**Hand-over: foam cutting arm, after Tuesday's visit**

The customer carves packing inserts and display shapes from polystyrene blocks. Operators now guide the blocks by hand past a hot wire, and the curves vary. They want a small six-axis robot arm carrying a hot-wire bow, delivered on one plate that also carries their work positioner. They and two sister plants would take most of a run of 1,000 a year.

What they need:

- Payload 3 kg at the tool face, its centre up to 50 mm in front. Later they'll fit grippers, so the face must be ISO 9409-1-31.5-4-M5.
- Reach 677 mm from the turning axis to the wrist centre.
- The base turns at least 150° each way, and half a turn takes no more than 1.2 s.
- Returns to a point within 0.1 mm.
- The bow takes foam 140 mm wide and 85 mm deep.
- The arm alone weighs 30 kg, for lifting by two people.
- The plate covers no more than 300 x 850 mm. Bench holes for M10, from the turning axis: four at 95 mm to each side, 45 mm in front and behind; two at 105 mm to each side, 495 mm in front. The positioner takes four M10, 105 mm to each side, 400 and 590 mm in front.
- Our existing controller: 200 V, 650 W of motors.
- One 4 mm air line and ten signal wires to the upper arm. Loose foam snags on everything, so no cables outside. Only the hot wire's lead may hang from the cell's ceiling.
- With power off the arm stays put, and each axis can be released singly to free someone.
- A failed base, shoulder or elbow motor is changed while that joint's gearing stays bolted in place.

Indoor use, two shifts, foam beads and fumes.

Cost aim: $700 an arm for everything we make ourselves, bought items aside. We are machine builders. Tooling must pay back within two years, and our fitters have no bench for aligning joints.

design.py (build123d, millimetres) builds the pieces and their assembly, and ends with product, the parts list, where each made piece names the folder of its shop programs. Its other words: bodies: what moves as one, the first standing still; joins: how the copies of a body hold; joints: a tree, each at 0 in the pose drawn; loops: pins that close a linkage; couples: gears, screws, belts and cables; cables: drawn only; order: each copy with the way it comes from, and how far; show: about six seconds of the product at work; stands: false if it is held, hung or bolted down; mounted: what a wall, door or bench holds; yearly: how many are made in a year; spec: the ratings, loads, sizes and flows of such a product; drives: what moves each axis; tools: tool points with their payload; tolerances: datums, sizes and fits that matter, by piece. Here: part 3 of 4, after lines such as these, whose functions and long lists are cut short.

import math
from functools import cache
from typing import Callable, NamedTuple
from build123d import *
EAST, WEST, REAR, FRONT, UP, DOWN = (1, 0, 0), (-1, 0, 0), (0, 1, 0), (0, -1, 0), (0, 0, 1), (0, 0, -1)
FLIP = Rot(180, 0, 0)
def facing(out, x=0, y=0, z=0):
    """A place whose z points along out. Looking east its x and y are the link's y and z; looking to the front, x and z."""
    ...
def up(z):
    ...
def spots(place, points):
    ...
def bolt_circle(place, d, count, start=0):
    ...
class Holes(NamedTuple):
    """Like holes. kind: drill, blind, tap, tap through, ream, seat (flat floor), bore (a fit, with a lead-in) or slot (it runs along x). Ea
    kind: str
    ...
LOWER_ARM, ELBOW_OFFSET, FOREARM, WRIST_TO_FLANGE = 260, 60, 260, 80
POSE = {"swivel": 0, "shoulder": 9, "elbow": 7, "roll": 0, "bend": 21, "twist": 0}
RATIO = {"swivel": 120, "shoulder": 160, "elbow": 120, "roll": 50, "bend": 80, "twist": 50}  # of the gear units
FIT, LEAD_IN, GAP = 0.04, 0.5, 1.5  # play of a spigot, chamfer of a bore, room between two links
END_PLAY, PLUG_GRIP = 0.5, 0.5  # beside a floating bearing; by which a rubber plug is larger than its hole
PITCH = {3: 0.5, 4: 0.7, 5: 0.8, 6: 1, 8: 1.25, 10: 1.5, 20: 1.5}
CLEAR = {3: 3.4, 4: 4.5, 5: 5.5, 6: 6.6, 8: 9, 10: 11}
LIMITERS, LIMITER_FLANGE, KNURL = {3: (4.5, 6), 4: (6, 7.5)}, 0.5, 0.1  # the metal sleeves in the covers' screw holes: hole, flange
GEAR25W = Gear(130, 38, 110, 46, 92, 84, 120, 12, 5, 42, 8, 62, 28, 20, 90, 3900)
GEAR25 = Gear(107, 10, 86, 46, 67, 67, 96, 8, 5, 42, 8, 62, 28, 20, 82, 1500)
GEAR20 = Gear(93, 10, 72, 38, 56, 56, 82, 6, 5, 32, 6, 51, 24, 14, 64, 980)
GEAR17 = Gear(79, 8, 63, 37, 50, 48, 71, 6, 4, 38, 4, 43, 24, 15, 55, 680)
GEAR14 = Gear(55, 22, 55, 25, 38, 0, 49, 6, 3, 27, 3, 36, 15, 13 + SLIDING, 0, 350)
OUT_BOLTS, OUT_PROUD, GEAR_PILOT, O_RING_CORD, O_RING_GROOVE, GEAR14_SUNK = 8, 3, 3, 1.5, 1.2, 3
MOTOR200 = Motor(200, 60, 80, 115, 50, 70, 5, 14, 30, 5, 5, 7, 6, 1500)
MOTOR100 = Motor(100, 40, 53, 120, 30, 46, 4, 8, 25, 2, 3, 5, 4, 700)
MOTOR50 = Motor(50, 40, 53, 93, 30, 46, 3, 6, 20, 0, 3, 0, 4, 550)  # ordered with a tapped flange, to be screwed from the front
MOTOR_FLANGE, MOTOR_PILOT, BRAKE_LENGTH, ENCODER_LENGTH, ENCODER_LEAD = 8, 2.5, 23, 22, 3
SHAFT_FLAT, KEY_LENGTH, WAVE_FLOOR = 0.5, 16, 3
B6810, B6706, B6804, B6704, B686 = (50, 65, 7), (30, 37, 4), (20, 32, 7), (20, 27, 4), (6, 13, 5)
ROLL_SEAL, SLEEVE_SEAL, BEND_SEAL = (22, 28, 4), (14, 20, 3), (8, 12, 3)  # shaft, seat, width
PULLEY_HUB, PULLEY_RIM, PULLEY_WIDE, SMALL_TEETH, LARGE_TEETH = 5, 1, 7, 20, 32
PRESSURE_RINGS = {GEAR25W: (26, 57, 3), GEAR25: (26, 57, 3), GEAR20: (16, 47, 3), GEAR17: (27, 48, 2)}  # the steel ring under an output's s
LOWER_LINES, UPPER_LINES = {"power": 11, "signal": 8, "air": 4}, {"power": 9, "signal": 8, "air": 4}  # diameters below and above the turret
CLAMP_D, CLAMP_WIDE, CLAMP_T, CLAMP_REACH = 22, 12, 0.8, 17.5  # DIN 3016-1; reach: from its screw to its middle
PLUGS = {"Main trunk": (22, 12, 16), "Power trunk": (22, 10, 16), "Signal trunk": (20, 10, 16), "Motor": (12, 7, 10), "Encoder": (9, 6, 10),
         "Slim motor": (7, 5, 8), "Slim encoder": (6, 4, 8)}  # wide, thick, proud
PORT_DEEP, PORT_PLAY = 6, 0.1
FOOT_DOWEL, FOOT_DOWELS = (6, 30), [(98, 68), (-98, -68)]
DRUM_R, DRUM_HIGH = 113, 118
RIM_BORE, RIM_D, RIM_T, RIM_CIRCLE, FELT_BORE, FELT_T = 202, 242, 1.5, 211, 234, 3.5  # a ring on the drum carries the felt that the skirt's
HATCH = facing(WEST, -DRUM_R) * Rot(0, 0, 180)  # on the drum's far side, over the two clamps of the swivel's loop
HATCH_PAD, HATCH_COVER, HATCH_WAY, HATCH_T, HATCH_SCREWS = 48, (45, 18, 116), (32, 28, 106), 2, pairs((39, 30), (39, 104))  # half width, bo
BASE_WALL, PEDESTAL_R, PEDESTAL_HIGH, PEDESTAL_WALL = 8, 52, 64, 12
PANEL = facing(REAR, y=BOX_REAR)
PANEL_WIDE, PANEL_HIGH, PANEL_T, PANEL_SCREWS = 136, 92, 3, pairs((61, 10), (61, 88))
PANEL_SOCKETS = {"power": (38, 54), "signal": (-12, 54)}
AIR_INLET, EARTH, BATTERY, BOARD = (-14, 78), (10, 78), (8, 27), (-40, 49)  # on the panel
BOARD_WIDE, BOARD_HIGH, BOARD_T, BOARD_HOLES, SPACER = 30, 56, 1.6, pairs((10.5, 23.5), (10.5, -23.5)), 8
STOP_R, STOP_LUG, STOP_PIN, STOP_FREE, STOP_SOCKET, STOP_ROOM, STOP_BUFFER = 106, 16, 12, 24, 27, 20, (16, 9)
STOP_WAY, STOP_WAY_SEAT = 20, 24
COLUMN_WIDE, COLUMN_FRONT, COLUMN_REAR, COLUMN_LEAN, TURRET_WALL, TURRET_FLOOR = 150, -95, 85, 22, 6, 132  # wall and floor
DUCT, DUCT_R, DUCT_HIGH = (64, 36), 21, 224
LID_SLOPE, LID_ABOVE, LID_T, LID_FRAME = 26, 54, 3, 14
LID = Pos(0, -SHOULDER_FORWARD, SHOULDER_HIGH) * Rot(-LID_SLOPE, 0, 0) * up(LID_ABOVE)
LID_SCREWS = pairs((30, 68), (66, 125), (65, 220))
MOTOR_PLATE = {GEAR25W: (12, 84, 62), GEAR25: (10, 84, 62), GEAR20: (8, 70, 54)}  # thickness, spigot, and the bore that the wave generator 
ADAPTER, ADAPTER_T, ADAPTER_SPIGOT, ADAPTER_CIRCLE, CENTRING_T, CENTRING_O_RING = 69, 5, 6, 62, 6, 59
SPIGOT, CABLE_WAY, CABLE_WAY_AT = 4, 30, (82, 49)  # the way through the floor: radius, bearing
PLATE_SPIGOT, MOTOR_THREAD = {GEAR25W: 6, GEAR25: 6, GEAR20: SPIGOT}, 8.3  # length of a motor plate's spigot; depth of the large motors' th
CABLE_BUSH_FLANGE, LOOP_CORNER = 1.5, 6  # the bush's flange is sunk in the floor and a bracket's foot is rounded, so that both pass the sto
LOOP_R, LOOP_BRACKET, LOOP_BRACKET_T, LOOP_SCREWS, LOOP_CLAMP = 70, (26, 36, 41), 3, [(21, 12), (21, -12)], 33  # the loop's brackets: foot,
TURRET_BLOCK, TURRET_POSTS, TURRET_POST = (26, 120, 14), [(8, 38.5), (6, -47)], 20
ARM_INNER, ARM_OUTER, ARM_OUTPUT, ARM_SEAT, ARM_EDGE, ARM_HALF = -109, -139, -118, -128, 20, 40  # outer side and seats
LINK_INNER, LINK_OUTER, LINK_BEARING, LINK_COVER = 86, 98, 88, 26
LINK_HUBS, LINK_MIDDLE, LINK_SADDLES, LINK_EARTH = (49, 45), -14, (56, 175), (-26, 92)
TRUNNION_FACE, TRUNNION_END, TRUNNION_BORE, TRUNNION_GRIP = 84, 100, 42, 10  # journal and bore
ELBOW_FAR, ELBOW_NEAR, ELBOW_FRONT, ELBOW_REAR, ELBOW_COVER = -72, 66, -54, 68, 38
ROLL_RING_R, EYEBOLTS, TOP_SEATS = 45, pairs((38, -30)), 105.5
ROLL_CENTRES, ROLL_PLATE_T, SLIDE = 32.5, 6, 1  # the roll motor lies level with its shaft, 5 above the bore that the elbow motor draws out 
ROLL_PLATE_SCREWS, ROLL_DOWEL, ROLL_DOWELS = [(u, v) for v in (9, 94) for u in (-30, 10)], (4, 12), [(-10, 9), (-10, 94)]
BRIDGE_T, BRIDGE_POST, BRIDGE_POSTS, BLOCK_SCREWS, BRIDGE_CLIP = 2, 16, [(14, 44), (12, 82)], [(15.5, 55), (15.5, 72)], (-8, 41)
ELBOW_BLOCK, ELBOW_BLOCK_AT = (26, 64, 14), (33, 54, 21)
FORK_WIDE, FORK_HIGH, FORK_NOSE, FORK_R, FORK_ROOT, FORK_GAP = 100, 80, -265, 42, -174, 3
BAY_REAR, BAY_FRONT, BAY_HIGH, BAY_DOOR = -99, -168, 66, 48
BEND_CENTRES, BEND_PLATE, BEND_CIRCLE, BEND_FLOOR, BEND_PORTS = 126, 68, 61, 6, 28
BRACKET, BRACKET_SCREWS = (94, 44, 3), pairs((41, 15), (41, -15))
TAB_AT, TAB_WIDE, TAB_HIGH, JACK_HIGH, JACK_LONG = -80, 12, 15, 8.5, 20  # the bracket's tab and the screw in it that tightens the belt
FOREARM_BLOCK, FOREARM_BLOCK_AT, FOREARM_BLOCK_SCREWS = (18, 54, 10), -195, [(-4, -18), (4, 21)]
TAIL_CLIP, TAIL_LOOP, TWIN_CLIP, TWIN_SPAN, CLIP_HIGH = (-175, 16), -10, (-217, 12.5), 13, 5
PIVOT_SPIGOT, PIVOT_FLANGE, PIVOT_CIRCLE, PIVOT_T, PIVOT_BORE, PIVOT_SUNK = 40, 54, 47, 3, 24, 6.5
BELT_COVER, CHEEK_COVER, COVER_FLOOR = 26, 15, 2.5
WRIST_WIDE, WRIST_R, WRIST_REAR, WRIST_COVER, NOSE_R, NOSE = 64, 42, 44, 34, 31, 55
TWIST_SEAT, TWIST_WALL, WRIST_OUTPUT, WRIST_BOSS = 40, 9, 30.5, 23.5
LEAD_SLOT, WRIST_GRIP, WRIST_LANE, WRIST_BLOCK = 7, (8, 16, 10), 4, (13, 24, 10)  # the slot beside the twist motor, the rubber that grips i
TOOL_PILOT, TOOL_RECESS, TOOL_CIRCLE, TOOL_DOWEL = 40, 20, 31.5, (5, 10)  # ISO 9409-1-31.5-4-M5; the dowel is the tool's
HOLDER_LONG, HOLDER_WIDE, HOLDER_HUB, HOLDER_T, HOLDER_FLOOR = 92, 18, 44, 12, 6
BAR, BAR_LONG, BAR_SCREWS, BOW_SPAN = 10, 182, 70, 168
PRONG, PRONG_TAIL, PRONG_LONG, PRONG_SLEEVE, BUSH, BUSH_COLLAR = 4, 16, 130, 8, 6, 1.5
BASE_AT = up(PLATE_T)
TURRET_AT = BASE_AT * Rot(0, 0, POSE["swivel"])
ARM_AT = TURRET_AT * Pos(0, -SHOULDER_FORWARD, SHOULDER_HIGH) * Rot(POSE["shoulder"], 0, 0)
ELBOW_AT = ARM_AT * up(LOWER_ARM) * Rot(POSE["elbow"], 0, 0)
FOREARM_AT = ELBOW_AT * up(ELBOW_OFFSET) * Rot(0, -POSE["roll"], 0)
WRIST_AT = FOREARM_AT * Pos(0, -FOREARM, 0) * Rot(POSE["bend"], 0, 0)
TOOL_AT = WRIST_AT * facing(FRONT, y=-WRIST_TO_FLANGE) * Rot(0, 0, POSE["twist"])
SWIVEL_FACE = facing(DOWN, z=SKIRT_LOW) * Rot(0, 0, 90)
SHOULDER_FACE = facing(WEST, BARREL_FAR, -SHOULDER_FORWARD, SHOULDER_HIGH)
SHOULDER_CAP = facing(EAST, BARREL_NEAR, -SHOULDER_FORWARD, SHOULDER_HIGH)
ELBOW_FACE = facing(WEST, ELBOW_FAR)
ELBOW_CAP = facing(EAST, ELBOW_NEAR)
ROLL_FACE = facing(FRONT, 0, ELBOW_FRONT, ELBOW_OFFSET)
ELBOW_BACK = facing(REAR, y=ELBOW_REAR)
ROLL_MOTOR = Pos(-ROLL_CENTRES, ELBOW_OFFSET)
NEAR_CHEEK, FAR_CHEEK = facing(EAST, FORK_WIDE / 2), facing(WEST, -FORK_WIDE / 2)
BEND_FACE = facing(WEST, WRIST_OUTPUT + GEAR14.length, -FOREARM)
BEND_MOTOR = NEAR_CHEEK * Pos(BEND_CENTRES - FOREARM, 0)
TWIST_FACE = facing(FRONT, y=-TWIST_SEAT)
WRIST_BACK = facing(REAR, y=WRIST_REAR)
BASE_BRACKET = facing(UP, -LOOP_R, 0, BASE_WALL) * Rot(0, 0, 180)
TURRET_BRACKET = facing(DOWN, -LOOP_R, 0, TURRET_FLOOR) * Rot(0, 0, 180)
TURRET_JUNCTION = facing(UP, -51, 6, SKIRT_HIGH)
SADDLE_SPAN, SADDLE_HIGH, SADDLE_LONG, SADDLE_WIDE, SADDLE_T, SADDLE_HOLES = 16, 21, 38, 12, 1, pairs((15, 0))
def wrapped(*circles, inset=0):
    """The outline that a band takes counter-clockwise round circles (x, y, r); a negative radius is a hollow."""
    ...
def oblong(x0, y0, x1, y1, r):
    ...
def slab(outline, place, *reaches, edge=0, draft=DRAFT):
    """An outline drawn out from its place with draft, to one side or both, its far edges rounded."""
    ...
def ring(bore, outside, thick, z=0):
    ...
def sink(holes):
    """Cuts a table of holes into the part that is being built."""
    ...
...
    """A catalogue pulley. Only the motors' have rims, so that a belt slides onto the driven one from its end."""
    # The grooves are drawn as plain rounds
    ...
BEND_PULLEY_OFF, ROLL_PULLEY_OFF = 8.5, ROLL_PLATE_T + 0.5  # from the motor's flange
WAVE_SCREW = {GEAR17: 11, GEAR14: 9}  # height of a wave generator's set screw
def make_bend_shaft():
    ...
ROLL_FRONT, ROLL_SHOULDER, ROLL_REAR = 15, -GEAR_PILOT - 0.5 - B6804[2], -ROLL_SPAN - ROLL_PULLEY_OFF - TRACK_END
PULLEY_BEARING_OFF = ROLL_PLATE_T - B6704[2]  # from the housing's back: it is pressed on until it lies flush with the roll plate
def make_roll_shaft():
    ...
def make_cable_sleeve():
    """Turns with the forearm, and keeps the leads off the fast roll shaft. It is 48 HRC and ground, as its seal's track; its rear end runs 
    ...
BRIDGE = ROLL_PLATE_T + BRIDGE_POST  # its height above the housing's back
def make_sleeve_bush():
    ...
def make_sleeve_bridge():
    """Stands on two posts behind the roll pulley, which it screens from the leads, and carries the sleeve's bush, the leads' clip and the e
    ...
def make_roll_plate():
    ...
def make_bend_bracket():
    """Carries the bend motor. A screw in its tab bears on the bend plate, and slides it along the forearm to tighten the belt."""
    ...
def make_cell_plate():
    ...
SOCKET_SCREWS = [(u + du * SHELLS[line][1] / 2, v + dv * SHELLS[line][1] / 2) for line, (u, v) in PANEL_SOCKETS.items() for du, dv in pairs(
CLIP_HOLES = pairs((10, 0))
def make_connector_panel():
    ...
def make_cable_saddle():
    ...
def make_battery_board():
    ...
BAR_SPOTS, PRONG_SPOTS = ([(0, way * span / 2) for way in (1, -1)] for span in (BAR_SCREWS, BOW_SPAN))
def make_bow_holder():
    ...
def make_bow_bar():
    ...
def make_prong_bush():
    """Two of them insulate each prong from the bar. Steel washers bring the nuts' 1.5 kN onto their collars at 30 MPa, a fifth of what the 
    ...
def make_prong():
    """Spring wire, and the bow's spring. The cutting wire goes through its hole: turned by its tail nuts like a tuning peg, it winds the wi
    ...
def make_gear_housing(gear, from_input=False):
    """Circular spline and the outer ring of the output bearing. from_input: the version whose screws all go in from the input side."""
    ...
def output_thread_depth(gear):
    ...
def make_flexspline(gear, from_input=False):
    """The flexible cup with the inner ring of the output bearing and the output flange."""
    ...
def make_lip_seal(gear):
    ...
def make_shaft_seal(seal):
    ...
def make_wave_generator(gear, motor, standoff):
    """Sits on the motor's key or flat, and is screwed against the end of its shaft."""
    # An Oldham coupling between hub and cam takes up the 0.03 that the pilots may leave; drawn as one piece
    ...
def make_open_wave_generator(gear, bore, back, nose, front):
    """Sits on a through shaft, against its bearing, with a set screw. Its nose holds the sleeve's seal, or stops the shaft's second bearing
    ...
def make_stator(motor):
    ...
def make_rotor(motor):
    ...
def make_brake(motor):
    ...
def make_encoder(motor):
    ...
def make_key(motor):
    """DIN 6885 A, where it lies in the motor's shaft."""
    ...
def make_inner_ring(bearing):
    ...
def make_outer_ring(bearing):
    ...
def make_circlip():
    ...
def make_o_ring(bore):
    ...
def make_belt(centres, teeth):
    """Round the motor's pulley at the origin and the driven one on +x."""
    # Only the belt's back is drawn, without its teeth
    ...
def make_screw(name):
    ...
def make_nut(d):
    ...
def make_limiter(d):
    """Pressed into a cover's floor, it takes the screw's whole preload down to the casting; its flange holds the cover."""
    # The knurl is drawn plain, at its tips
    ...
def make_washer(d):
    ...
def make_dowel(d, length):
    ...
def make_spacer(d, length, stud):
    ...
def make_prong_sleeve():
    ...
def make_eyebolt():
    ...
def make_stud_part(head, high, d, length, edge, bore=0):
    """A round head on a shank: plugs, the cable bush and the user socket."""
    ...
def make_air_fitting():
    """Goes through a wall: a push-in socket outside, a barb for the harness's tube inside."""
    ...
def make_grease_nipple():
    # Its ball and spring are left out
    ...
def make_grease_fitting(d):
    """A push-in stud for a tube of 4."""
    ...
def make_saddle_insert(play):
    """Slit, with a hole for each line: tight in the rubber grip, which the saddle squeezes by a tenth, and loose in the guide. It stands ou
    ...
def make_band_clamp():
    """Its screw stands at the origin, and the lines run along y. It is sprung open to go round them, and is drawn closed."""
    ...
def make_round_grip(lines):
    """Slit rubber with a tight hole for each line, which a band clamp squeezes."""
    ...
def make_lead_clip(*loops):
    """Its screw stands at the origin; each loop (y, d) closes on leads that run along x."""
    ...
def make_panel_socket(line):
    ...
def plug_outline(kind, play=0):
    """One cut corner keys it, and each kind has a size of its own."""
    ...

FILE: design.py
def make_plug(kind):
    """z = 0 is the socket's mouth. The hood grips the lead's sheath."""
    # Latch and contacts are left out
    with BuildPart() as plug:
        extrude(up(-PORT_DEEP) * plug_outline(kind), PORT_DEEP + PLUGS[kind][2])
        chamfer(plug.faces().sort_by(Axis.Z)[0].edges(), LEAD_IN)
    return plug.part


def forearm_socket(side, v):
    return facing(side, side[0] * FOREARM_BLOCK[0] / 2, v, FOREARM_BLOCK[2] / 2)

# The sockets of each connector: the kind of plug, and the mouth. The turret's look up at the lid; the others lie in the open once a cover is off
SOCKETS = {
    "turret": {name: (kind, Pos(x, y, TURRET_BLOCK[2])) for name, kind, x, y in [
        ("lower power", "Main trunk", 0, 50), ("lower signal", "Signal trunk", 0, 28), ("upper signal", "Signal trunk", 0, 6), ("upper power", "Power trunk", 0, -12),
        ("swivel power", "Motor", 5.5, -39), ("swivel encoder", "Encoder", -7, -39), ("shoulder power", "Motor", 5.5, -55), ("shoulder encoder", "Encoder", -7, -55)]},
    "elbow housing": {name: (kind, facing(DOWN, ELBOW_BLOCK_AT[0] + u, v, ELBOW_BLOCK_AT[2])) for name, kind, u, v in [
        ("arm power", "Power trunk", 0, 80), ("arm signal", "Signal trunk", 0, 68.5), ("user", "User", -5, 59.5), ("roll power", "Motor", -5.5, 52), ("roll encoder", "Encoder", 7, 52),
        ("elbow power", "Motor", -5.5, 43.5), ("elbow encoder", "Encoder", 7, 43.5)]}
    | {name: (kind, facing(WEST, ELBOW_BLOCK_AT[0] - ELBOW_BLOCK[0] / 2, BRIDGE_CLIP[1] + TAIL_LOOP + v, z)) for name, kind, v, z in [
        ("bend's power link", "Slim motor", -4, 27), ("twist's power link", "Slim motor", 4, 27),
        ("bend's encoder link", "Slim encoder", -4, 32.2), ("twist's encoder link", "Slim encoder", 4, 32.2)]},
    "forearm": {"bend power": ("Motor", forearm_socket(EAST, -7)), "bend encoder": ("Encoder", forearm_socket(EAST, -21)),
                "power coil": ("Slim motor", forearm_socket(WEST, TWIN_CLIP[1] + TWIN_SPAN / 2)), "encoder coil": ("Slim encoder", forearm_socket(WEST, TWIN_CLIP[1] - TWIN_SPAN / 2))},
    "wrist": {"twist power": ("Slim motor", facing(WEST, -WRIST_BLOCK[0] / 2, -7, 6)), "twist encoder": ("Slim encoder", facing(WEST, -WRIST_BLOCK[0] / 2, 7, 6))},
}


def connector(link, bodies, holes):
    with BuildPart() as block:
        add(bodies)
        add([slab(plug_outline(kind, PORT_PLAY), mouth, -PORT_DEEP, draft=0) for kind, mouth in SOCKETS[link].values()], mode=Mode.SUBTRACT)
        if holes:
            sink(holes)
    return block.part


def brick(size, place=Location()):
    return slab(oblong(-size[0] / 2, -size[1] / 2, size[0] / 2, size[1] / 2, 1), place, size[2], draft=0)


def make_turret_connector():
    return connector("turret", [brick(TURRET_BLOCK)], {"screw holes": Holes("drill", CLEAR[4], TURRET_BLOCK[2], spots(up(TURRET_BLOCK[2]), TURRET_POSTS))})


def make_elbow_connector():
    """Every line plugs into it, before it is screwed to the bridge: so each trunk, the wrist's leads, the roll belt and the roll motor are changed by themselves."""
    seat = up(BRIDGE + BRIDGE_T)
    ears = [brick((10, 8, COVER_FLOOR), at * Pos(1, 0)) for at in spots(seat, BLOCK_SCREWS)]
    return connector("elbow housing", [brick(ELBOW_BLOCK, Pos(*ELBOW_BLOCK_AT)), *ears], {"screw holes": Holes("drill", CLEAR[3], COVER_FLOOR, spots(seat * up(COVER_FLOOR), BLOCK_SCREWS))})


def make_forearm_connector():
    """The wrist's four leads are crimped into it; the slim plugs at their other ends pass the sleeve one after another."""
    return connector("forearm", [brick(FOREARM_BLOCK)], {"head seats": Holes("seat", 6, FOREARM_BLOCK[2] - COVER_FLOOR, spots(up(FOREARM_BLOCK[2]), FOREARM_BLOCK_SCREWS)),
                                                         "screw holes": Holes("drill", CLEAR[3], COVER_FLOOR, spots(up(COVER_FLOOR), FOREARM_BLOCK_SCREWS))})


def make_wrist_connector():
    """The twist motor plugs into it. With the two coiled leads that are crimped into it, it is the bend's wearing part."""
    return connector("wrist", [brick(WRIST_BLOCK)], {})


def make_wrist_grip():
    """Slit rubber, squeezed by an eighth between the twist motor and the wall of the milled slot."""
    with BuildPart() as grip:
        add(brick(WRIST_GRIP))
        sink({lead: Holes("drill", d - PLUG_GRIP, WRIST_GRIP[2], [Pos(0, side * WRIST_LANE, WRIST_GRIP[2])]) for lead, d, side in (("power", MOTOR50.lead, -1), ("encoder", ENCODER_LEAD, 1))})
    return grip.part


def make_ring_terminal():
    with BuildPart() as terminal:
        extrude(wrapped((0, 0, 4), (11, 0, 2)), TERMINAL_T)
        Hole(2.15)
        with Locations(facing(EAST, 11, 0, 1.9)):
            Cylinder(1.8, 6)
    return terminal.part


def make_battery_clip():
    with BuildPart() as clip:
        with BuildSketch():
            Rectangle(32, 18)
        extrude(amount=CELL_HIGH + 4)
        with Locations(facing(EAST, z=CELL_HIGH)):
            Cylinder(CELL[0] / 2, 40, mode=Mode.SUBTRACT)
        sink({"head seats": Holes("seat", 6.5, 4, spots(up(7), CLIP_HOLES)), "screw holes": Holes("drill", CLEAR[3], 3, spots(up(3), CLIP_HOLES))})
    return clip.part


def make_battery():
    with BuildPart() as cell:
        Cylinder(CELL[0] / 2, CELL[1])
    return cell.part


NUT_T, TERMINAL_T, CELL, CELL_HIGH = 3.2, 0.8, (14.5, 50), 14
WASHERS = {3: (3.2, 7, 0.5), 4: (4.3, 9, 0.8), 10: (10.5, 20, 2)}  # ISO 7089
NUTS = {4: (7, NUT_T), 5: (8, 4.7)}  # ISO 4032
SPACERS = {"Spacer": (3, SPACER, PANEL_T), "Bridge post": (3, BRIDGE_POST, 6), "Connector post": (4, TURRET_POST, 6)}  # thread, length, stud

# Where the drives and fittings stand

LINKS = {"base": BASE_AT, "turret": TURRET_AT, "cable arm": ARM_AT, "elbow housing": ELBOW_AT, "forearm": FOREARM_AT, "wrist": WRIST_AT, "flange": TOOL_AT}
PLATE_AT = {"swivel": TURRET_AT * SWIVEL_FACE, "shoulder": TURRET_AT * SHOULDER_FACE, "elbow": ELBOW_AT * ELBOW_FACE}
GEARS = {"swivel": GEAR25W, "shoulder": GEAR25, "elbow": GEAR20, "roll": GEAR17, "bend": GEAR14, "twist": GEAR14}
MOTORS = {"swivel": MOTOR200, "shoulder": MOTOR200, "elbow": MOTOR100, "roll": MOTOR50, "bend": MOTOR50, "twist": MOTOR50}
STANDOFF = {joint: MOTOR_PLATE[GEARS[joint]][0] + PLATE_SPIGOT[GEARS[joint]] for joint in PLATE_AT} | {"twist": TWIST_WALL}  # from motor flange to gear unit
STANDOFF["elbow"] += ADAPTER_T
GEAR_AT = {joint: at * up(MOTOR_PLATE[GEARS[joint]][0]) for joint, at in PLATE_AT.items()}
GEAR_AT |= {"roll": ELBOW_AT * ROLL_FACE, "bend": FOREARM_AT * BEND_FACE, "twist": WRIST_AT * TWIST_FACE}
OUTPUT_AT = {joint: at * Rot(0, 0, POSE[joint] * (-1 if joint in ("shoulder", "bend") else 1)) for joint, at in GEAR_AT.items()}
ROLL_CLOCK = Rot(0, 0, 90)  # the roll shaft's flats look up
CLOCK = {"swivel": Rot(0, 0, -90), "twist": Rot(0, 0, -90)}  # these motors' outlets look to the front, and away from the hollow pivot
BACK_AT, PANEL_AT, LID_AT = ELBOW_AT * ELBOW_BACK, BASE_AT * PANEL, TURRET_AT * LID
MOTOR_AT = {joint: GEAR_AT[joint] * up(-gap) * CLOCK.get(joint, Location()) for joint, gap in STANDOFF.items()} | {"roll": BACK_AT * ROLL_MOTOR, "bend": FOREARM_AT * BEND_MOTOR}
PULLEY_AT = {"roll": MOTOR_AT["roll"] * up(ROLL_PULLEY_OFF), "bend": MOTOR_AT["bend"] * up(BEND_PULLEY_OFF)}
ROLL_PULLEY_AT = BACK_AT * Pos(0, ELBOW_OFFSET, ROLL_PULLEY_OFF) * ROLL_CLOCK
BEND_PULLEY_AT = PULLEY_AT["bend"] * Pos(-BEND_CENTRES, 0)
PIVOT_AT = FOREARM_AT * FAR_CHEEK * Pos(-FOREARM, 0)
OUTPUT_WALL = {"swivel": PEDESTAL_WALL, "shoulder": ARM_OUTPUT - ARM_SEAT, "elbow": ARM_OUTPUT - ARM_SEAT, "roll": ELBOW_FRONT - GEAR17.length - BAY_REAR}
PRESSURE_AT = {joint: OUTPUT_AT[joint] * up(GEARS[joint].length + wall) for joint, wall in OUTPUT_WALL.items()}
LINK_BEARINGS = spots(ARM_AT * facing(EAST, LINK_BEARING), [(0, 0), (0, LOWER_ARM)])
LINERS = [at * up(LINER_START - cap.start) * Rot(0, 0, cap.slit) for at, cap in ((TURRET_AT * SHOULDER_CAP, SHOULDER_TRUNNION), (ELBOW_AT * ELBOW_CAP, ELBOW_TRUNNION))]
ROLL_BEARING, PULLEY_BEARING = GEAR_AT["roll"] * up(ROLL_SHOULDER), BACK_AT * Pos(0, ELBOW_OFFSET, PULLEY_BEARING_OFF)
BEND_BEARINGS = [GEAR_AT["bend"] * up(-B686[2]), GEAR_AT["bend"] * up(GEAR14.cup_depth)]
WRIST_BEARING = WRIST_AT * facing(EAST, -WRIST_WIDE / 2)
ROLL_NOSE = ROLL_FRONT + 1 + SLEEVE_SEAL[2]
SADDLES = spots(ARM_AT * LINK_FACE, [(LINK_MIDDLE, z) for z in LINK_SADDLES])
LOOP_BRACKETS = [BASE_AT * BASE_BRACKET, TURRET_AT * TURRET_BRACKET]
CLAMPS = [*[at * LOOP_CLAMP_SEAT for at in LOOP_BRACKETS], TURRET_AT * TURRET_CLAMP, ELBOW_AT * ELBOW_CLAMP]
BRIDGE_CLIP_AT = BACK_AT * Pos(*BRIDGE_CLIP, BRIDGE + BRIDGE_T)
COVER_AT = {"arm": ARM_AT * LINK_FACE, "elbow": BACK_AT, "belt": FOREARM_AT * NEAR_CHEEK, "cheek": FOREARM_AT * FAR_CHEEK, "wrist": WRIST_AT * WRIST_BACK}
BLOCK_AT = {"turret": TURRET_AT * TURRET_JUNCTION * up(TURRET_POST), "elbow housing": BACK_AT, "forearm": FOREARM_AT * FOREARM_BLOCK_SEAT,
            "wrist": WRIST_AT * facing(REAR, -4.5, TWIST_WALL - TWIST_SEAT + MOTOR50.length)}
WRIST_GRIP_AT = COVER_AT["wrist"] * Pos((MOTOR50.square + LEAD_SLOT) / 2, 0, -WRIST_GRIP[2])
PLUGGED = {lead: (link, kind, BLOCK_AT[link] * mouth) for link, sockets in SOCKETS.items() for lead, (kind, mouth) in sockets.items()}
PORT_FITTINGS = [TURRET_AT * facing(WEST, COLUMN_WIDE / 2 - TURRET_WALL, DUCT[1], seat.position.Z) for seat in PORT_SEATS]
PLATE_FITTINGS = [PLATE_AT["swivel"] * at for at in SWIVEL_GREASE]
BOARD_AT, CLIP_AT = PANEL_AT * Pos(*BOARD, -SPACER) * FLIP, PANEL_AT * Pos(*BATTERY) * FLIP
EARTHS = [PANEL_AT * Pos(*EARTH) * FLIP, COVER_AT["arm"] * Pos(*LINK_EARTH) * Rot(0, 0, -78)]
PRONGS = spots(TOOL_AT * up(HOLDER_FLOOR), PRONG_SPOTS)
PRONG_SEAT = BUSH_COLLAR + WASHERS[4][2]  # from the bar to a nut
PRONG_WASHERS = [at * up(z) for z in (BAR + BUSH_COLLAR, -PRONG_SEAT) for at in PRONGS]
PRONG_NUTS = [at * up(z) for z in (BAR + PRONG_SEAT, -PRONG_SEAT - NUT_T, -PRONG_SEAT - 2 * NUT_T - TERMINAL_T) for at in PRONGS]
TERMINALS = [at * up(-PRONG_SEAT - NUT_T) * Rot(0, 0, 90) * FLIP for at in PRONGS]


def unit_screws(joint):
    gear = GEARS[joint]
    return flange_bolts(GEAR_AT[joint] * up(gear.flange_t - GEAR14_SUNK * (gear is GEAR14)), gear)


def output_screws(joint):
    return output_bolts(PRESSURE_AT[joint] * up(PRESSURE_RINGS[GEARS[joint]][2]), GEARS[joint])


def cup_screws(joint):
    return output_bolts(OUTPUT_AT[joint] * up(GEARS[joint].cup_depth) * FLIP, GEARS[joint])


def motor_screws(joint, grip):
    return motor_bolts(MOTOR_AT[joint] * up(grip), MOTORS[joint])


def ear_screws(joint):
    return motor_bolts(MOTOR_AT[joint] * up(-MOTORS[joint].ear) * FLIP, MOTORS[joint])


def end_screw(joint):
    return [MOTOR_AT[joint] * up(MOTORS[joint].shaft_length + WAVE_FLOOR)]


def set_screw(at, shaft, z):
    return [at * facing(EAST, shaft / 2 - SHAFT_FLAT + 4, 0, z)]


def cover_screws(name):
    return spots(COVER_AT[name] * up(COVER_FLOOR + LIMITER_FLANGE), COVERS[name].notches)


# What each set of screws holds: the screw, its body, its places.
# Cap screws are 12.9. The covers' are locked by a dry polyamide patch, which doesn't harm ABS. All others but the earths' are set with medium thread locker,
# which also seals those that plug grease ways; motor and output faces get liquid gasket.
SCREWS = {
    "anchors": ("Hexagon bolt M10x25", "base", [BASE_AT * at * up(WASHERS[10][2]) for at in ANCHOR_SEATS]),
    "swivel output": ("Cap screw M8x25", "base", output_screws("swivel")),
    "base bracket": ("Cap screw M4x10", "base", spots(LOOP_BRACKETS[0] * up(LOOP_BRACKET_T), LOOP_SCREWS)),
    "clamp 1": ("Cap screw M5x6", "base", [CLAMPS[0] * up(2 * CLAMP_T)]),
    "rim ring": ("Button screw M3x8", "base", [BASE_AT * up(DRUM_HIGH + RIM_T) * at for at in RIM_SCREWS]),
    "hatch": ("Button screw M4x8", "base", spots(BASE_AT * HATCH * up(HATCH_T), HATCH_SCREWS)),
    "panel": ("Button screw M4x10", "base", spots(PANEL_AT * up(PANEL_T), PANEL_SCREWS)),
    "sockets": ("Cap screw M3x6", "base", spots(PANEL_AT * up(PANEL_T + 3), SOCKET_SCREWS)),
    "board": ("Cap screw M3x6", "base", spots(BOARD_AT * up(BOARD_T), BOARD_HOLES)),
    "battery clip": ("Cap screw M3x6", "base", spots(CLIP_AT * up(3), CLIP_HOLES)),
    "earth": ("Cap screw M4x8", "base", [EARTHS[0] * up(TERMINAL_T)]),
    "swivel motor": ("Cap screw M5x14", "turret", ear_screws("swivel")),
    "swivel wave": ("Cap screw M5x12", "swivel rotor", end_screw("swivel")),
    "swivel unit": ("Cap screw M5x60", "turret", unit_screws("swivel")),
    "shoulder motor": ("Cap screw M5x14", "turret", ear_screws("shoulder")),
    "shoulder wave": ("Cap screw M5x12", "shoulder rotor", end_screw("shoulder")),
    "shoulder unit": ("Cap screw M5x30", "turret", unit_screws("shoulder")),
    "shoulder outlet": ("Set screw M4x5", "turret", [PLATE_AT["shoulder"] * grease_outlet(GEAR25)]),
    "shoulder trunnion": ("Cap screw M4x16", "turret", trunnion_bolts(TURRET_AT * SHOULDER_CAP * up(TRUNNION_GRIP), SHOULDER_TRUNNION)),
    "turret bracket": ("Cap screw M4x8", "turret", spots(LOOP_BRACKETS[1] * up(LOOP_BRACKET_T), LOOP_SCREWS)),
    "clamp 2": ("Cap screw M5x6", "turret", [CLAMPS[1] * up(2 * CLAMP_T)]),
    "clamp 3": ("Cap screw M5x8", "turret", [CLAMPS[2] * up(2 * CLAMP_T)]),
    "turret connector": ("Cap screw M4x20", "turret", spots(BLOCK_AT["turret"] * up(TURRET_BLOCK[2]), TURRET_POSTS)),
    "swivel outlet": ("Hexagon bolt M8x10", "turret", [TURRET_AT * PORT_SEATS[1]]),
    "turret side": ("Button screw M5x6", "turret", [TURRET_AT * at for at in SIDE_SCREWS]),
    "skirt": ("Button screw M5x6", "turret", [TURRET_AT * SKIRT_SCREW]),
    "lid": ("Button screw M4x10", "turret", spots(LID_AT * up(LID_T), LID_SCREWS)),
    "shoulder output": ("Cap screw M8x25", "lower arm", output_screws("shoulder")),
    "elbow output": ("Cap screw M6x20", "lower arm", output_screws("elbow")),
    "grease ports": ("Cap screw M6x8", "lower arm", spots(ARM_AT * facing(WEST, ARM_SEAT), [(0, 0), (0, -LOWER_ARM)])),
    "arm saddles": ("Cap screw M4x6", "cable arm", [at for saddle in SADDLES for at in spots(saddle * up(SADDLE_T), SADDLE_HOLES)]),
    "arm earth": ("Cap screw M4x6", "cable arm", [EARTHS[1] * up(TERMINAL_T)]),
    "arm cover": ("Cap screw M4x8", "cable arm", cover_screws("arm")),
    "elbow motor": ("Cap screw M4x10", "elbow housing", ear_screws("elbow")),
    "elbow adapter": ("Cap screw M3x10", "elbow housing", bolt_circle(MOTOR_AT["elbow"] * FLIP, ADAPTER_CIRCLE, 4, 45)),
    "elbow wave": ("Cap screw M3x10", "elbow rotor", end_screw("elbow")),
    "elbow unit": ("Cap screw M5x30", "elbow housing", unit_screws("elbow")),
    "elbow outlet": ("Set screw M4x5", "elbow housing", [PLATE_AT["elbow"] * grease_outlet(GEAR20)]),
    "elbow trunnion": ("Cap screw M4x16", "elbow housing", trunnion_bolts(ELBOW_AT * ELBOW_CAP * up(TRUNNION_GRIP), ELBOW_TRUNNION)),
    "roll unit": ("Cap screw M4x16", "elbow housing", unit_screws("roll")),
    "roll inlet": ("Set screw M6x6", "elbow housing", [ELBOW_AT * ROLL_PORTS[0]]),
    "roll outlet": ("Set screw M6x6", "elbow housing", [ELBOW_AT * ROLL_PORTS[1]]),
    "roll plate": ("Cap screw M4x12", "elbow housing", spots(BACK_AT * up(ROLL_PLATE_T), ROLL_PLATE_SCREWS)),
    "roll motor": ("Cap screw M3x12", "elbow housing", motor_screws("roll", ROLL_PLATE_T + WASHERS[3][2])),
    "bridge": ("Cap screw M3x6", "elbow housing", spots(BACK_AT * up(BRIDGE + BRIDGE_T), BRIDGE_POSTS)),
    "elbow connector": ("Cap screw M3x6", "elbow housing", spots(BACK_AT * up(BRIDGE + BRIDGE_T + COVER_FLOOR), BLOCK_SCREWS)),
    "bridge clip": ("Cap screw M3x6", "elbow housing", [BRIDGE_CLIP_AT * up(COVER_FLOOR)]),
    "clamp 4": ("Button screw M5x12", "elbow housing", [ELBOW_AT * ELBOW_CLAMP_SCREW]),
    "elbow flank": ("Button screw M5x6", "elbow housing", [ELBOW_AT * at for at in FLANK_SCREWS]),
    "elbow top": ("Button screw M5x6", "elbow housing", [ELBOW_AT * TOP_SCREW]),
    "elbow plug": ("Set screw M5x5", "elbow housing", [ELBOW_AT * FRONT_PLUG]),
    "elbow cover": ("Cap screw M4x10", "elbow housing", cover_screws("elbow")),
    "roll wave": ("Set screw M3x4", "roll input", set_screw(GEAR_AT["roll"] * ROLL_CLOCK, B6804[0], WAVE_SCREW[GEAR17])),
    "roll pulley": ("Set screw M3x4", "roll input", set_screw(ROLL_PULLEY_AT, *PULLEY_SCREWS["Roll"])),
    "roll motor pulley": ("Set screw M3x4", "roll rotor", set_screw(PULLEY_AT["roll"], *PULLEY_SCREWS["Motor"])),
    "roll output": ("Cap screw M4x16", "forearm", output_screws("roll")),
    "bend unit": ("Cap screw M3x10", "forearm", flange_bolts(GEAR_AT["bend"] * up(-BEND_FLOOR) * FLIP, GEAR14)),
    "bend plate": ("Cap screw M3x20", "forearm", bolt_circle(GEAR_AT["bend"] * up(-BEND_FLOOR) * FLIP, BEND_CIRCLE, 4, 45)),
    "bend motor": ("Cap screw M3x8", "forearm", motor_screws("bend", BRACKET[2])),
    "bend bracket": ("Cap screw M3x8", "forearm", spots(MOTOR_AT["bend"] * up(BRACKET[2]), BRACKET_SCREWS)),
    "belt jack": (f"Cap screw M3x{JACK_LONG}", "forearm", [MOTOR_AT["bend"] * facing(EAST, BEND_PLATE / 2 - BEND_CENTRES + JACK_LONG, 0, JACK_HIGH)]),
    "bend ports": ("Button screw M4x5", "forearm", [GEAR_AT["bend"] * at for at in BEND_PLATE_HOLES["grease ports"].places]),
    "lower nose plug": ("Set screw M5x5", "forearm", [FOREARM_AT * NOSE_PLUGS[0]]),
    "upper nose plug": ("Set screw M5x5", "forearm", [FOREARM_AT * NOSE_PLUGS[1]]),
    "forearm connector": ("Cap screw M3x8", "forearm", spots(BLOCK_AT["forearm"] * up(COVER_FLOOR), FOREARM_BLOCK_SCREWS)),
    "lead clips": ("Cap screw M3x8", "forearm", spots(COVER_AT["cheek"] * up(COVER_FLOOR), [TAIL_CLIP, TWIN_CLIP])),
    "wrist pivot": ("Cap screw M3x8", "forearm", bolt_circle(PIVOT_AT * up(PIVOT_TOP), PIVOT_CIRCLE, 4, 45)),
    "belt cover": ("Cap screw M3x8", "forearm", cover_screws("belt")),
    "cheek cover": ("Cap screw M3x8", "forearm", cover_screws("cheek")),
    "bend wave": ("Set screw M3x4", "bend input", set_screw(GEAR_AT["bend"], B686[0], WAVE_SCREW[GEAR14])),
    "bend pulley": ("Set screw M3x4", "bend input", set_screw(BEND_PULLEY_AT, *PULLEY_SCREWS["Bend"])),
    "bend motor pulley": ("Set screw M3x4", "bend rotor", set_screw(PULLEY_AT["bend"], *PULLEY_SCREWS["Motor"])),
    "bend output": ("Cap screw M3x16", "wrist", cup_screws("bend")),
    "twist motor": ("Cap screw M3x10", "wrist", motor_screws("twist", TWIST_WALL - 3.5)),
    "twist wave": ("Cap screw M3x10", "twist rotor", end_screw("twist")),
    "twist unit": ("Cap screw M3x25", "wrist", unit_screws("twist")),
    "twist inlet": ("Set screw M4x5", "wrist", [WRIST_AT * TWIST_PORT]),
    "wrist cover": ("Cap screw M3x8", "wrist", cover_screws("wrist")),
    "twist output": ("Cap screw M3x16", "flange", cup_screws("twist")),
    "twist outlet": ("Set screw M4x5", "flange", [TOOL_AT * FLANGE_VENT]),
    "bow holder": ("Cap screw M5x12", "flange", bolt_circle(TOOL_AT * up(HOLDER_FLOOR), TOOL_CIRCLE, 4, 45)),
    "bow bar": ("Cap screw M4x16", "flange", spots(TOOL_AT * up(HOLDER_FLOOR + BAR), BAR_SPOTS)),
}


def screws(name):
    return [at * make_screw(name) for screw, _, places in SCREWS.values() if screw == name for at in places]


def motor_parts(make, motor):
    part = make(motor)
    return [MOTOR_AT[joint] * part for joint in MOTORS if MOTORS[joint] is motor]


def copies(part, places):
    return [at * part for at in places]


def limiters(d):
    return copies(make_limiter(d), [at for name, cover in COVERS.items() if cover.screw == d for at in spots(COVER_AT[name], cover.notches)])


def plugs(kind):
    return copies(make_plug(kind), [at for _, its_kind, at in PLUGGED.values() if its_kind == kind])


if __name__ == "__main__":
    assembly = Compound(children=[
        Location() * make_cell_plate(),  # Cell plate-1
        BASE_AT * make_base(),  # Base-1
        BASE_AT * STOP_SEAT * make_stop_pin(),  # Stop pin-1
        BASE_AT * up(DRUM_HIGH) * make_rim_ring(),  # Rim ring-1
        BASE_AT * HATCH * make_hatch_cover(),  # Hatch cover-1
        *copies(make_loop_bracket(), LOOP_BRACKETS),  # Loop bracket
        TURRET_AT * make_turret(),  # Turret-1
        LID_AT * make_turret_lid(),  # Turret lid-1
        TURRET_AT * SHOULDER_CAP * make_shoulder_trunnion(),  # Shoulder trunnion-1
        ARM_AT * make_drive_arm(),  # Drive arm-1
        ARM_AT * make_cable_arm(),  # Cable arm-1
        COVER_AT["arm"] * make_arm_cover(),  # Arm cover-1
        ELBOW_AT * make_elbow_housing(),  # Elbow housing-1
        ELBOW_AT * ELBOW_CAP * make_elbow_trunnion(),  # Elbow trunnion-1
        *copies(make_trunnion_liner(), LINERS),  # Trunnion liner
        COVER_AT["elbow"] * make_elbow_cover(),  # Elbow cover-1
        FOREARM_AT * make_forearm(),  # Forearm-1
        COVER_AT["belt"] * make_belt_cover(),  # Belt cover-1
        COVER_AT["cheek"] * make_cheek_cover(),  # Cheek cover-1
        PIVOT_AT * make_wrist_pivot(),  # Wrist pivot-1

        PIVOT_AT * make_coil_tray(),  # Coil tray-1
        WRIST_AT * make_wrist_body(),  # Wrist body-1
        COVER_AT["wrist"] * make_wrist_cover(),  # Wrist cover-1
        TOOL_AT * make_tool_flange(),  # Tool flange-1
        PLATE_AT["swivel"] * make_swivel_motor_plate(),  # Swivel motor plate-1
        PLATE_AT["shoulder"] * make_large_motor_plate(),  # Large motor plate-1
        PLATE_AT["elbow"] * make_small_motor_plate(),  # Small motor plate-1
        *copies(make_large_pressure_ring(), [PRESSURE_AT["swivel"], PRESSURE_AT["shoulder"]]),  # Large pressure ring
        PRESSURE_AT["elbow"] * make_small_pressure_ring(),  # Small pressure ring-1
        PRESSURE_AT["roll"] * make_roll_pressure_ring(),  # Roll pressure ring-1
        *copies(make_centring_ring(), [MOTOR_AT["swivel"], MOTOR_AT["shoulder"]]),  # Centring ring
        MOTOR_AT["elbow"] * make_motor_adapter(),  # Motor adapter-1
        GEAR_AT["roll"] * ROLL_CLOCK * make_roll_shaft(),  # Roll shaft-1
        BACK_AT * make_roll_plate(),  # Roll plate-1
        FOREARM_AT * facing(REAR, y=BAY_REAR) * make_cable_sleeve(),  # Cable sleeve-1
        BACK_AT * up(BRIDGE) * make_sleeve_bridge(),  # Sleeve bridge-1
        BACK_AT * Pos(0, ELBOW_OFFSET, BRIDGE) * make_sleeve_bush(),  # Sleeve bush-1
        GEAR_AT["bend"] * make_bend_plate(),  # Bend plate-1
        BEND_PULLEY_AT * make_bend_shaft(),  # Bend shaft-1
        MOTOR_AT["bend"] * make_bend_bracket(),  # Bend bracket-1
        PANEL_AT * make_connector_panel(),  # Connector panel-1
        BOARD_AT * make_battery_board(),  # Battery board-1
        *copies(make_cable_saddle(), SADDLES),  # Cable saddle
        TOOL_AT * make_bow_holder(),  # Bow holder-1
        TOOL_AT * up(HOLDER_FLOOR) * make_bow_bar(),  # Bow bar-1
        *copies(make_prong_bush(), [at * side for side in (up(BAR), FLIP) for at in PRONGS]),  # Prong bush
        *copies(make_prong(), [at * up(-PRONG_TAIL) for at in PRONGS]),  # Prong
        *motor_parts(make_stator, MOTOR200),  # Stator 200 W
        *motor_parts(make_rotor, MOTOR200),  # Rotor 200 W
        *motor_parts(make_brake, MOTOR200),  # Brake 200 W
        *motor_parts(make_encoder, MOTOR200),  # Encoder 200 W
        *motor_parts(make_stator, MOTOR100),  # Stator 100 W
        *motor_parts(make_rotor, MOTOR100),  # Rotor 100 W
        *motor_parts(make_brake, MOTOR100),  # Brake 100 W
        *motor_parts(make_encoder, MOTOR100),  # Encoder 100 W
        *motor_parts(make_stator, MOTOR50),  # Stator 50 W
        *motor_parts(make_rotor, MOTOR50),  # Rotor 50 W
        *motor_parts(make_brake, MOTOR50),  # Brake 50 W
        *motor_parts(make_encoder, MOTOR50),  # Encoder 50 W
        *motor_parts(make_key, MOTOR200),  # Key 5x16
        *motor_parts(make_key, MOTOR100),  # Key 2x16
        GEAR_AT["swivel"] * make_gear_housing(GEAR25W),  # Swivel gear housing-1
        OUTPUT_AT["swivel"] * make_flexspline(GEAR25W),  # Swivel flexspline-1
        GEAR_AT["swivel"] * make_lip_seal(GEAR25W),  # Swivel lip seal-1
        GEAR_AT["swivel"] * CLOCK["swivel"] * make_wave_generator(GEAR25W, MOTORS["swivel"], STANDOFF["swivel"]),  # Swivel wave generator-1
        GEAR_AT["shoulder"] * make_gear_housing(GEAR25),  # Shoulder gear housing-1
        OUTPUT_AT["shoulder"] * make_flexspline(GEAR25),  # Shoulder flexspline-1
        GEAR_AT["shoulder"] * make_lip_seal(GEAR25),  # Shoulder lip seal-1
        GEAR_AT["shoulder"] * make_wave_generator(GEAR25, MOTORS["shoulder"], STANDOFF["shoulder"]),  # Shoulder wave generator-1
        GEAR_AT["elbow"] * make_gear_housing(GEAR20),  # Elbow gear housing-1
        OUTPUT_AT["elbow"] * make_flexspline(GEAR20),  # Elbow flexspline-1
        GEAR_AT["elbow"] * make_lip_seal(GEAR20),  # Elbow lip seal-1
        GEAR_AT["elbow"] * make_wave_generator(GEAR20, MOTORS["elbow"], STANDOFF["elbow"]),  # Elbow wave generator-1
        GEAR_AT["roll"] * make_gear_housing(GEAR17),  # Roll gear housing-1
        OUTPUT_AT["roll"] * make_flexspline(GEAR17),  # Roll flexspline-1
        GEAR_AT["roll"] * make_lip_seal(GEAR17),  # Roll lip seal-1
        GEAR_AT["roll"] * ROLL_CLOCK * make_open_wave_generator(GEAR17, B6804[0], GEAR_PILOT + 0.5, 3, ROLL_NOSE),  # Roll wave generator-1
        GEAR_AT["bend"] * make_gear_housing(GEAR14, from_input=True),  # Bend gear housing-1
        OUTPUT_AT["bend"] * make_flexspline(GEAR14, from_input=True),  # Bend flexspline-1
        GEAR_AT["bend"] * make_lip_seal(GEAR14),  # Bend lip seal-1
        GEAR_AT["bend"] * make_open_wave_generator(GEAR14, B686[0], 0, 1, GEAR14.cup_depth),  # Bend wave generator-1
        GEAR_AT["twist"] * make_gear_housing(GEAR14),  # Twist gear housing-1
        OUTPUT_AT["twist"] * make_flexspline(GEAR14, from_input=True),  # Twist flexspline-1
        GEAR_AT["twist"] * make_lip_seal(GEAR14),  # Twist lip seal-1
        GEAR_AT["twist"] * CLOCK["twist"] * make_wave_generator(GEAR14, MOTORS["twist"], STANDOFF["twist"]),  # Twist wave generator-1
        GEAR_AT["swivel"] * up(O_RING_GROOVE / 2) * make_o_ring(GEAR25W.o_ring),  # O-ring 90-1
        GEAR_AT["shoulder"] * up(O_RING_GROOVE / 2) * make_o_ring(GEAR25.o_ring),  # O-ring 82-1
        GEAR_AT["elbow"] * up(O_RING_GROOVE / 2) * make_o_ring(GEAR20.o_ring),  # O-ring 64-1
        GEAR_AT["roll"] * up(O_RING_GROOVE / 2) * make_o_ring(GEAR17.o_ring),  # O-ring 55-1
        *copies(make_o_ring(CENTRING_O_RING), [MOTOR_AT[joint] * up(CENTRING_T / 2) for joint in ("swivel", "shoulder")]),  # O-ring 59
        BASE_AT * up(DRUM_HIGH + RIM_T) * ring(FELT_BORE, RIM_D, FELT_T),  # Felt ring-1
        ROLL_BEARING * up(-ROLL_SEAL[2] - 0.5) * make_shaft_seal(ROLL_SEAL),  # Roll shaft seal-1
        GEAR_AT["roll"] * up(ROLL_NOSE - SLEEVE_SEAL[2]) * make_shaft_seal(SLEEVE_SEAL),  # Sleeve seal-1
        GEAR_AT["bend"] * up(-BEND_BOSS) * make_shaft_seal(BEND_SEAL),  # Bend shaft seal-1
        *copies(make_pulley("Motor", SMALL_TEETH, rims=True), PULLEY_AT.values()),  # Motor pulley
        ROLL_PULLEY_AT * make_pulley("Roll", LARGE_TEETH),  # Roll pulley-1
        BEND_PULLEY_AT * make_pulley("Bend", SMALL_TEETH, hub=False),  # Bend pulley-1
        PULLEY_AT["roll"] * make_belt(ROLL_CENTRES, LARGE_TEETH),  # Roll belt-1
        PULLEY_AT["bend"] * Rot(0, 0, 180) * make_belt(BEND_CENTRES, SMALL_TEETH),  # Bend belt-1
        *copies(make_inner_ring(B6810), LINK_BEARINGS),  # Bearing 6810 inner
        *copies(make_outer_ring(B6810), LINK_BEARINGS),  # Bearing 6810 outer
        ROLL_BEARING * make_inner_ring(B6804),  # Bearing 6804 inner-1
        ROLL_BEARING * make_outer_ring(B6804),  # Bearing 6804 outer-1
        PULLEY_BEARING * make_inner_ring(B6704),  # Bearing 6704 inner-1
        PULLEY_BEARING * make_outer_ring(B6704),  # Bearing 6704 outer-1
        *copies(make_inner_ring(B686), BEND_BEARINGS),  # Bearing 686 inner
        *copies(make_outer_ring(B686), BEND_BEARINGS),  # Bearing 686 outer
        WRIST_BEARING * make_inner_ring(B6706),  # Bearing 6706 inner-1
        WRIST_BEARING * make_outer_ring(B6706),  # Bearing 6706 outer-1
        TURRET_AT * SHOULDER_CAP * up(trunnion_groove(SHOULDER_TRUNNION) + 0.05) * make_circlip(),  # Circlip-1
        ELBOW_AT * ELBOW_CAP * up(trunnion_groove(ELBOW_TRUNNION) + 0.05) * make_circlip(),  # Circlip-2
        BASE_AT * STOP_SEAT * ring(STOP_PIN - PLUG_GRIP, *STOP_BUFFER, STOP_FREE + 0.5),  # Stop buffer-1
        PANEL_AT * Pos(*PANEL_SOCKETS["power"], PANEL_T) * make_panel_socket("power"),  # Power socket-1
        PANEL_AT * Pos(*PANEL_SOCKETS["signal"], PANEL_T) * make_panel_socket("signal"),  # Signal socket-1
        ELBOW_AT * USER_SOCKET * make_stud_part(30, 4, 20, 14, 1.5),  # User socket-1
        *copies(make_air_fitting(), [PANEL_AT * Pos(*AIR_INLET, PANEL_T), ELBOW_AT * AIR_OUTLET]),  # Air fitting
        *copies(make_grease_fitting(8), PORT_FITTINGS),  # Grease fitting M8
        *copies(make_grease_fitting(5), PLATE_FITTINGS),  # Grease fitting M5
        TURRET_AT * PORT_SEATS[0] * make_grease_nipple(),  # Grease nipple-1
        BLOCK_AT["turret"] * make_turret_connector(),  # Turret connector-1
        BLOCK_AT["elbow housing"] * make_elbow_connector(),  # Elbow connector-1
        BLOCK_AT["forearm"] * make_forearm_connector(),  # Forearm connector-1
        BLOCK_AT["wrist"] * make_wrist_connector(),  # Wrist connector-1
        WRIST_GRIP_AT * make_wrist_grip(),  # Wrist cable grip-1
        *plugs("Main trunk"),  # Main trunk plug
        *plugs("Power trunk"),  # Power trunk plug
        *plugs("Signal trunk"),  # Signal trunk plug
        *plugs("Motor"),  # Motor plug
        *plugs("Encoder"),  # Encoder plug
        *plugs("User"),  # User plug
        *plugs("Slim motor"),  # Slim motor plug
        *plugs("Slim encoder"),  # Slim encoder plug
        *copies(make_spacer(*SPACERS["Spacer"]), spots(BOARD_AT * up(-SPACER), BOARD_HOLES)),  # Spacer
        *copies(make_spacer(*SPACERS["Bridge post"]), spots(BACK_AT * up(ROLL_PLATE_T), BRIDGE_POSTS)),  # Bridge post
        *copies(make_spacer(*SPACERS["Connector post"]), spots(TURRET_AT * TURRET_JUNCTION, TURRET_POSTS)),  # Connector post
        CLIP_AT * make_battery_clip(),  # Battery clip-1
        CLIP_AT * facing(EAST, z=CELL_HIGH) * make_battery(),  # Battery-1
        *copies(make_ring_terminal(), TERMINALS + EARTHS),  # Ring terminal
        TURRET_AT * CABLE_BUSH * make_stud_part(CABLE_WAY + 4, CABLE_BUSH_FLANGE, CABLE_WAY + PLUG_GRIP, 7, 0.5, CABLE_WAY - 3),  # Cable bush-1
        *copies(make_band_clamp(), CLAMPS),  # Band clamp
        *copies(make_round_grip(LOWER_LINES), CLAMPS[:2]),  # Lower cable grip
        *copies(make_round_grip(UPPER_LINES), CLAMPS[2:]),  # Inner cable grip
        SADDLES[0] * make_saddle_insert(-PLUG_GRIP),  # Upper cable grip-1
        SADDLES[1] * make_saddle_insert(END_PLAY),  # Cable guide-1
        *copies(make_lead_clip((TAIL_LOOP, 9)), [COVER_AT["cheek"] * Pos(*TAIL_CLIP), BRIDGE_CLIP_AT]),  # Tail clip
        COVER_AT["cheek"] * Pos(*TWIN_CLIP) * make_lead_clip((-TWIN_SPAN / 2, ENCODER_LEAD), (TWIN_SPAN / 2, MOTOR50.lead)),  # Twin clip-1
        TURRET_AT * SIDE_PLUG * make_stud_part(15, 2, 10 + PLUG_GRIP, TURRET_WALL, 1),  # Side plug-1
        TURRET_AT * STOP_PLUG * make_stud_part(STOP_WAY_SEAT - 0.5, 2, STOP_WAY + 4 * PLUG_GRIP, 5, 1),  # Skirt plug-1
        FOREARM_AT * facing(FRONT, y=FORK_ROOT) * make_stud_part(BAY_DOOR + 6, 1.5, BAY_DOOR + 4 * PLUG_GRIP, 4, 1),  # Fork plug-1
        *copies(make_eyebolt(), [ELBOW_AT * Pos(*at, TOP_SEATS) * Rot(0, 0, turn) for at, turn in zip(EYEBOLTS, (130, 45))]),  # Eyebolt
        TOOL_AT * Pos(0, TOOL_CIRCLE / 2, -TOOL_DOWEL[1] / 2) * make_dowel(*TOOL_DOWEL),  # Dowel-1
        *copies(make_dowel(*FOOT_DOWEL), spots(Location(), FOOT_DOWELS)),  # Foot dowel
        *copies(make_dowel(*ROLL_DOWEL), spots(BACK_AT * up(ROLL_PLATE_T - ROLL_DOWEL[1]), ROLL_DOWELS)),  # Roll dowel
        *copies(make_prong_sleeve(), [at * up(BAR + 8) for at in PRONGS]),  # Prong sleeve
        *copies(make_nut(4), PRONG_NUTS + [PANEL_AT * Pos(*EARTH, PANEL_T)]),  # Nut M4
        CLAMPS[3] * up(2 * CLAMP_T) * make_nut(5),  # Nut M5-1
        *limiters(3),  # Limiter M3
        *limiters(4),  # Limiter M4
        *copies(make_washer(3), motor_screws("roll", ROLL_PLATE_T)),  # Washer M3
        *copies(make_washer(4), PRONG_WASHERS),  # Washer M4
        *copies(make_washer(10), [BASE_AT * at for at in ANCHOR_SEATS]),  # Washer M10
        *screws("Button screw M3x8"),  # Button screw M3x8
        *screws("Button screw M4x5"),  # Button screw M4x5
        *screws("Button screw M4x8"),  # Button screw M4x8
        *screws("Button screw M4x10"),  # Button screw M4x10
        *screws("Button screw M5x6"),  # Button screw M5x6
        *screws("Button screw M5x12"),  # Button screw M5x12
        *screws("Cap screw M3x6"),  # Cap screw M3x6
        *screws("Cap screw M3x8"),  # Cap screw M3x8
        *screws("Cap screw M3x10"),  # Cap screw M3x10
        *screws("Cap screw M3x12"),  # Cap screw M3x12
        *screws("Cap screw M3x16"),  # Cap screw M3x16
        *screws("Cap screw M3x20"),  # Cap screw M3x20
        *screws("Cap screw M3x25"),  # Cap screw M3x25
        *screws("Cap screw M4x6"),  # Cap screw M4x6
        *screws("Cap screw M4x8"),  # Cap screw M4x8
        *screws("Cap screw M4x10"),  # Cap screw M4x10
        *screws("Cap screw M4x12"),  # Cap screw M4x12
        *screws("Cap screw M4x16"),  # Cap screw M4x16
        *screws("Cap screw M4x20"),  # Cap screw M4x20
        *screws("Cap screw M5x6"),  # Cap screw M5x6
        *screws("Cap screw M5x8"),  # Cap screw M5x8
        *screws("Cap screw M5x12"),  # Cap screw M5x12
        *screws("Cap screw M5x14"),  # Cap screw M5x14
        *screws("Cap screw M5x30"),  # Cap screw M5x30
        *screws("Cap screw M5x60"),  # Cap screw M5x60
        *screws("Cap screw M6x8"),  # Cap screw M6x8
        *screws("Cap screw M6x20"),  # Cap screw M6x20
        *screws("Cap screw M8x25"),  # Cap screw M8x25
        *screws("Hexagon bolt M10x25"),  # Hexagon bolt M10x25
        *screws("Hexagon bolt M8x10"),  # Hexagon bolt M8x10
        *screws("Set screw M3x4"),  # Set screw M3x4
        *screws("Set screw M4x5"),  # Set screw M4x5
        *screws("Set screw M5x5"),  # Set screw M5x5
        *screws("Set screw M6x6"),  # Set screw M6x6
    ])


# The product's parts by name

def held_by(label):
    """The copies in a set of screws."""
    name, before = SCREWS[label][0], 0
    for other, (screw, _, places) in SCREWS.items():
        if other == label:
            return [f"{name}-{before + k + 1}" for k in range(len(places))]
        before += len(places) * (screw == name)


def numbered(name, *numbers):
    return [f"{name}-{n}" for n in numbers]


def motor_copy(joint, part):
    like = [other for other in MOTORS if MOTORS[other] is MOTORS[joint]]
    return f"{part} {MOTORS[joint].watts} W-{like.index(joint) + 1}"


def gear_copy(joint, part):
    return f"{joint.capitalize()} {part}-1"


def motor_case(joint):
    return [motor_copy(joint, part) for part in ("Stator", "Brake", "Encoder")]


def gear_case(joint):
    return [gear_copy(joint, "gear housing"), gear_copy(joint, "lip seal")]


def bearing(size, *numbers):
    return [f"Bearing {size} {side}-{n}" for n in numbers for side in ("inner", "outer")]


def plug_copy(lead):
    kind = PLUGGED[lead][1]
    like = [other for other in PLUGGED if PLUGGED[other][1] == kind]
    return f"{kind} plug-{like.index(lead) + 1}"


def limiter_copies(name):
    d = COVERS[name].screw
    owners = [other for other, cover in COVERS.items() if cover.screw == d for _ in cover.notches]
    return [f"Limiter M{d}-{n}" for n, owner in enumerate(owners, 1) if owner == name]


def point(at):
    return list(at.position)


def way(at, sign=1):
    return list(Plane(at).z_dir * sign)


def threads(d, length, places=(Location(),), male=False):
    return [{"male": male, "d": d, "pitch": PITCH[d], "from": point(at), "to": point(at * up(-length))} for at in places]


def made(name, material, finish):
    return {name: {"folder": name.lower().replace(" ", "_"), "material": material, "finish": finish}}


LIGHT, DARK = "#b9bcc0 paint", "#5d646e paint"
STANDARDS = {"Cap screw": "ISO4762", "Button screw": "ISO7380", "Set screw": "ISO4026", "Hexagon bolt": "ISO4017"}
# All castings are A356-T6: solution treated, quenched and aged before they are machined, to a yield of 165 MPa or more. The list names only the alloy
PIECES = {}
for names, material, finish in [
    (["Cell plate"], "mild steel S235", "yellow zinc steel"),
    (["Base"], "aluminium A356", DARK),
    (["Turret", "Drive arm", "Cable arm", "Elbow housing", "Forearm", "Wrist body"], "aluminium A356", LIGHT),
    (["Arm cover", "Elbow cover", "Belt cover", "Cheek cover", "Wrist cover"], "ABS V0", "#b9bcc0 plastic"),
    (["Shoulder trunnion", "Elbow trunnion"], "aluminium 6061-T6", LIGHT),
    (["Turret lid"], "aluminium 5052-H32", LIGHT),
    (["Swivel motor plate", "Large motor plate", "Small motor plate", "Centring ring", "Motor adapter", "Bend plate", "Roll plate", "Wrist pivot"], "aluminium 6061-T6", "aluminium"),
    (["Roll shaft", "Bend shaft", "Stop pin", "Large pressure ring", "Small pressure ring", "Roll pressure ring"], "steel C45", "blackened steel"),
    (["Tool flange"], "steel C45", "yellow zinc steel"),
    (["Cable sleeve"], "stainless steel 420", "stainless steel"),
    (["Prong"], "stainless spring steel 301", "stainless steel"),
    (["Connector panel", "Bend bracket", "Sleeve bridge", "Cable saddle", "Loop bracket"], "steel DC01", "zinc steel"),
    (["Rim ring", "Hatch cover"], "steel DC01", DARK),
    (["Bow holder", "Bow bar"], "aluminium 6061-T6", "black anodised aluminium"),
    (["Prong bush"], "phenolic laminate", "black plastic"),
    (["Sleeve bush", "Trunnion liner", "Coil tray"], "acetal (POM)", "white plastic"),
    (["Battery board"], "FR4", "green plastic"),
]:
    for name in names:
        PIECES |= made(name, material, finish)
for motor in (MOTOR200, MOTOR100, MOTOR50):
    unit = f"AC servo motor 200 V {motor.watts} W with 24 V brake, 17-bit absolute encoder, shaft seal and flying leads"
    for part, share, finish in (("Stator", 0.55, "black paint"), ("Rotor", 0.2, "steel"), ("Brake", 0.18, "steel"), ("Encoder", 0.07, "black plastic")):
        PIECES[f"{part} {motor.watts} W"] = {"bought": unit, "finish": finish, "grams": round(share * motor.grams)}
    if not motor.ear:
        PIECES[f"Stator {motor.watts} W"]["threads"] = threads(motor.bolt, MOTOR_FLANGE, motor_bolts(Location(), motor))
    PIECES[f"Rotor {motor.watts} W"]["threads"] = threads(motor.end_screw, 11, [up(motor.shaft_length)])
for (joint, gear), size in zip(GEARS.items(), ("25 in a size 40 bearing", "25", "20", "17 hollow", "14 flat", "14 flat")):
    unit, name = f"strain wave reducer size {size}, {RATIO[joint]}:1, with crossed roller output and Oldham coupling", joint.capitalize()
    shares = (0.7, 0.248, 0.05, 0.002) if gear is GEAR25W else (0.55, 0.32, 0.128, 0.002)
    for part, share, finish in zip(("gear housing", "flexspline", "wave generator", "lip seal"), shares, ("blackened steel", "steel", "steel", "black rubber")):
        PIECES[f"{name} {part}"] = {"bought": unit, "finish": finish, "grams": round(share * gear.grams)}
    PIECES[f"{name} flexspline"]["threads"] = threads(gear.out_bolt, output_thread_depth(gear), output_bolts(up(gear.length), gear))
del PIECES["Bend flexspline"]["threads"], PIECES["Twist flexspline"]["threads"]
PIECES["Bend gear housing"]["threads"] = threads(GEAR14.bolt, 8, flange_bolts(FLIP, GEAR14))
for name, gear, shaft in (("Roll", GEAR17, B6804[0]), ("Bend", GEAR14, B686[0])):
    PIECES[f"{name} wave generator"]["threads"] = threads(3, 4, [facing(EAST, shaft / 2 + 4, 0, WAVE_SCREW[gear])])
for size, (bore, outside, wide), grams in ((6810, B6810, 52), (6804, B6804, 17), (6706, B6706, 8), (6704, B6704, 6), (686, B686, 3)):
    PIECES |= {f"Bearing {size} {side}": {"bought": f"ball bearing {size}-2RS {bore} x {outside} x {wide}", "finish": "steel", "grams": grams / 2} for side in ("inner", "outer")}
for name, (shaft, seat, wide), grams in (("Roll shaft seal", ROLL_SEAL, 2), ("Sleeve seal", SLEEVE_SEAL, 1), ("Bend shaft seal", BEND_SEAL, 0.5)):
    PIECES[name] = {"bought": f"rotary lip seal {shaft} x {seat} x {wide}", "finish": "black rubber", "material": "rubber NBR", "grams": grams}
for name, teeth, form, grams in (("Motor", SMALL_TEETH, "with hub and rims", 8), ("Roll", LARGE_TEETH, "with hub", 11), ("Bend", SMALL_TEETH, "plain", 4)):
    shaft, high = PULLEY_SCREWS[name]
    PIECES[f"{name} pulley"] = {"bought": f"timing pulley HTD {teeth}-3M-6, {form}, bore {shaft}", "finish": "aluminium", "material": "aluminium", "grams": grams,
                                "threads": threads(3, 4, [facing(EAST, shaft / 2 + 4, 0, high)])}
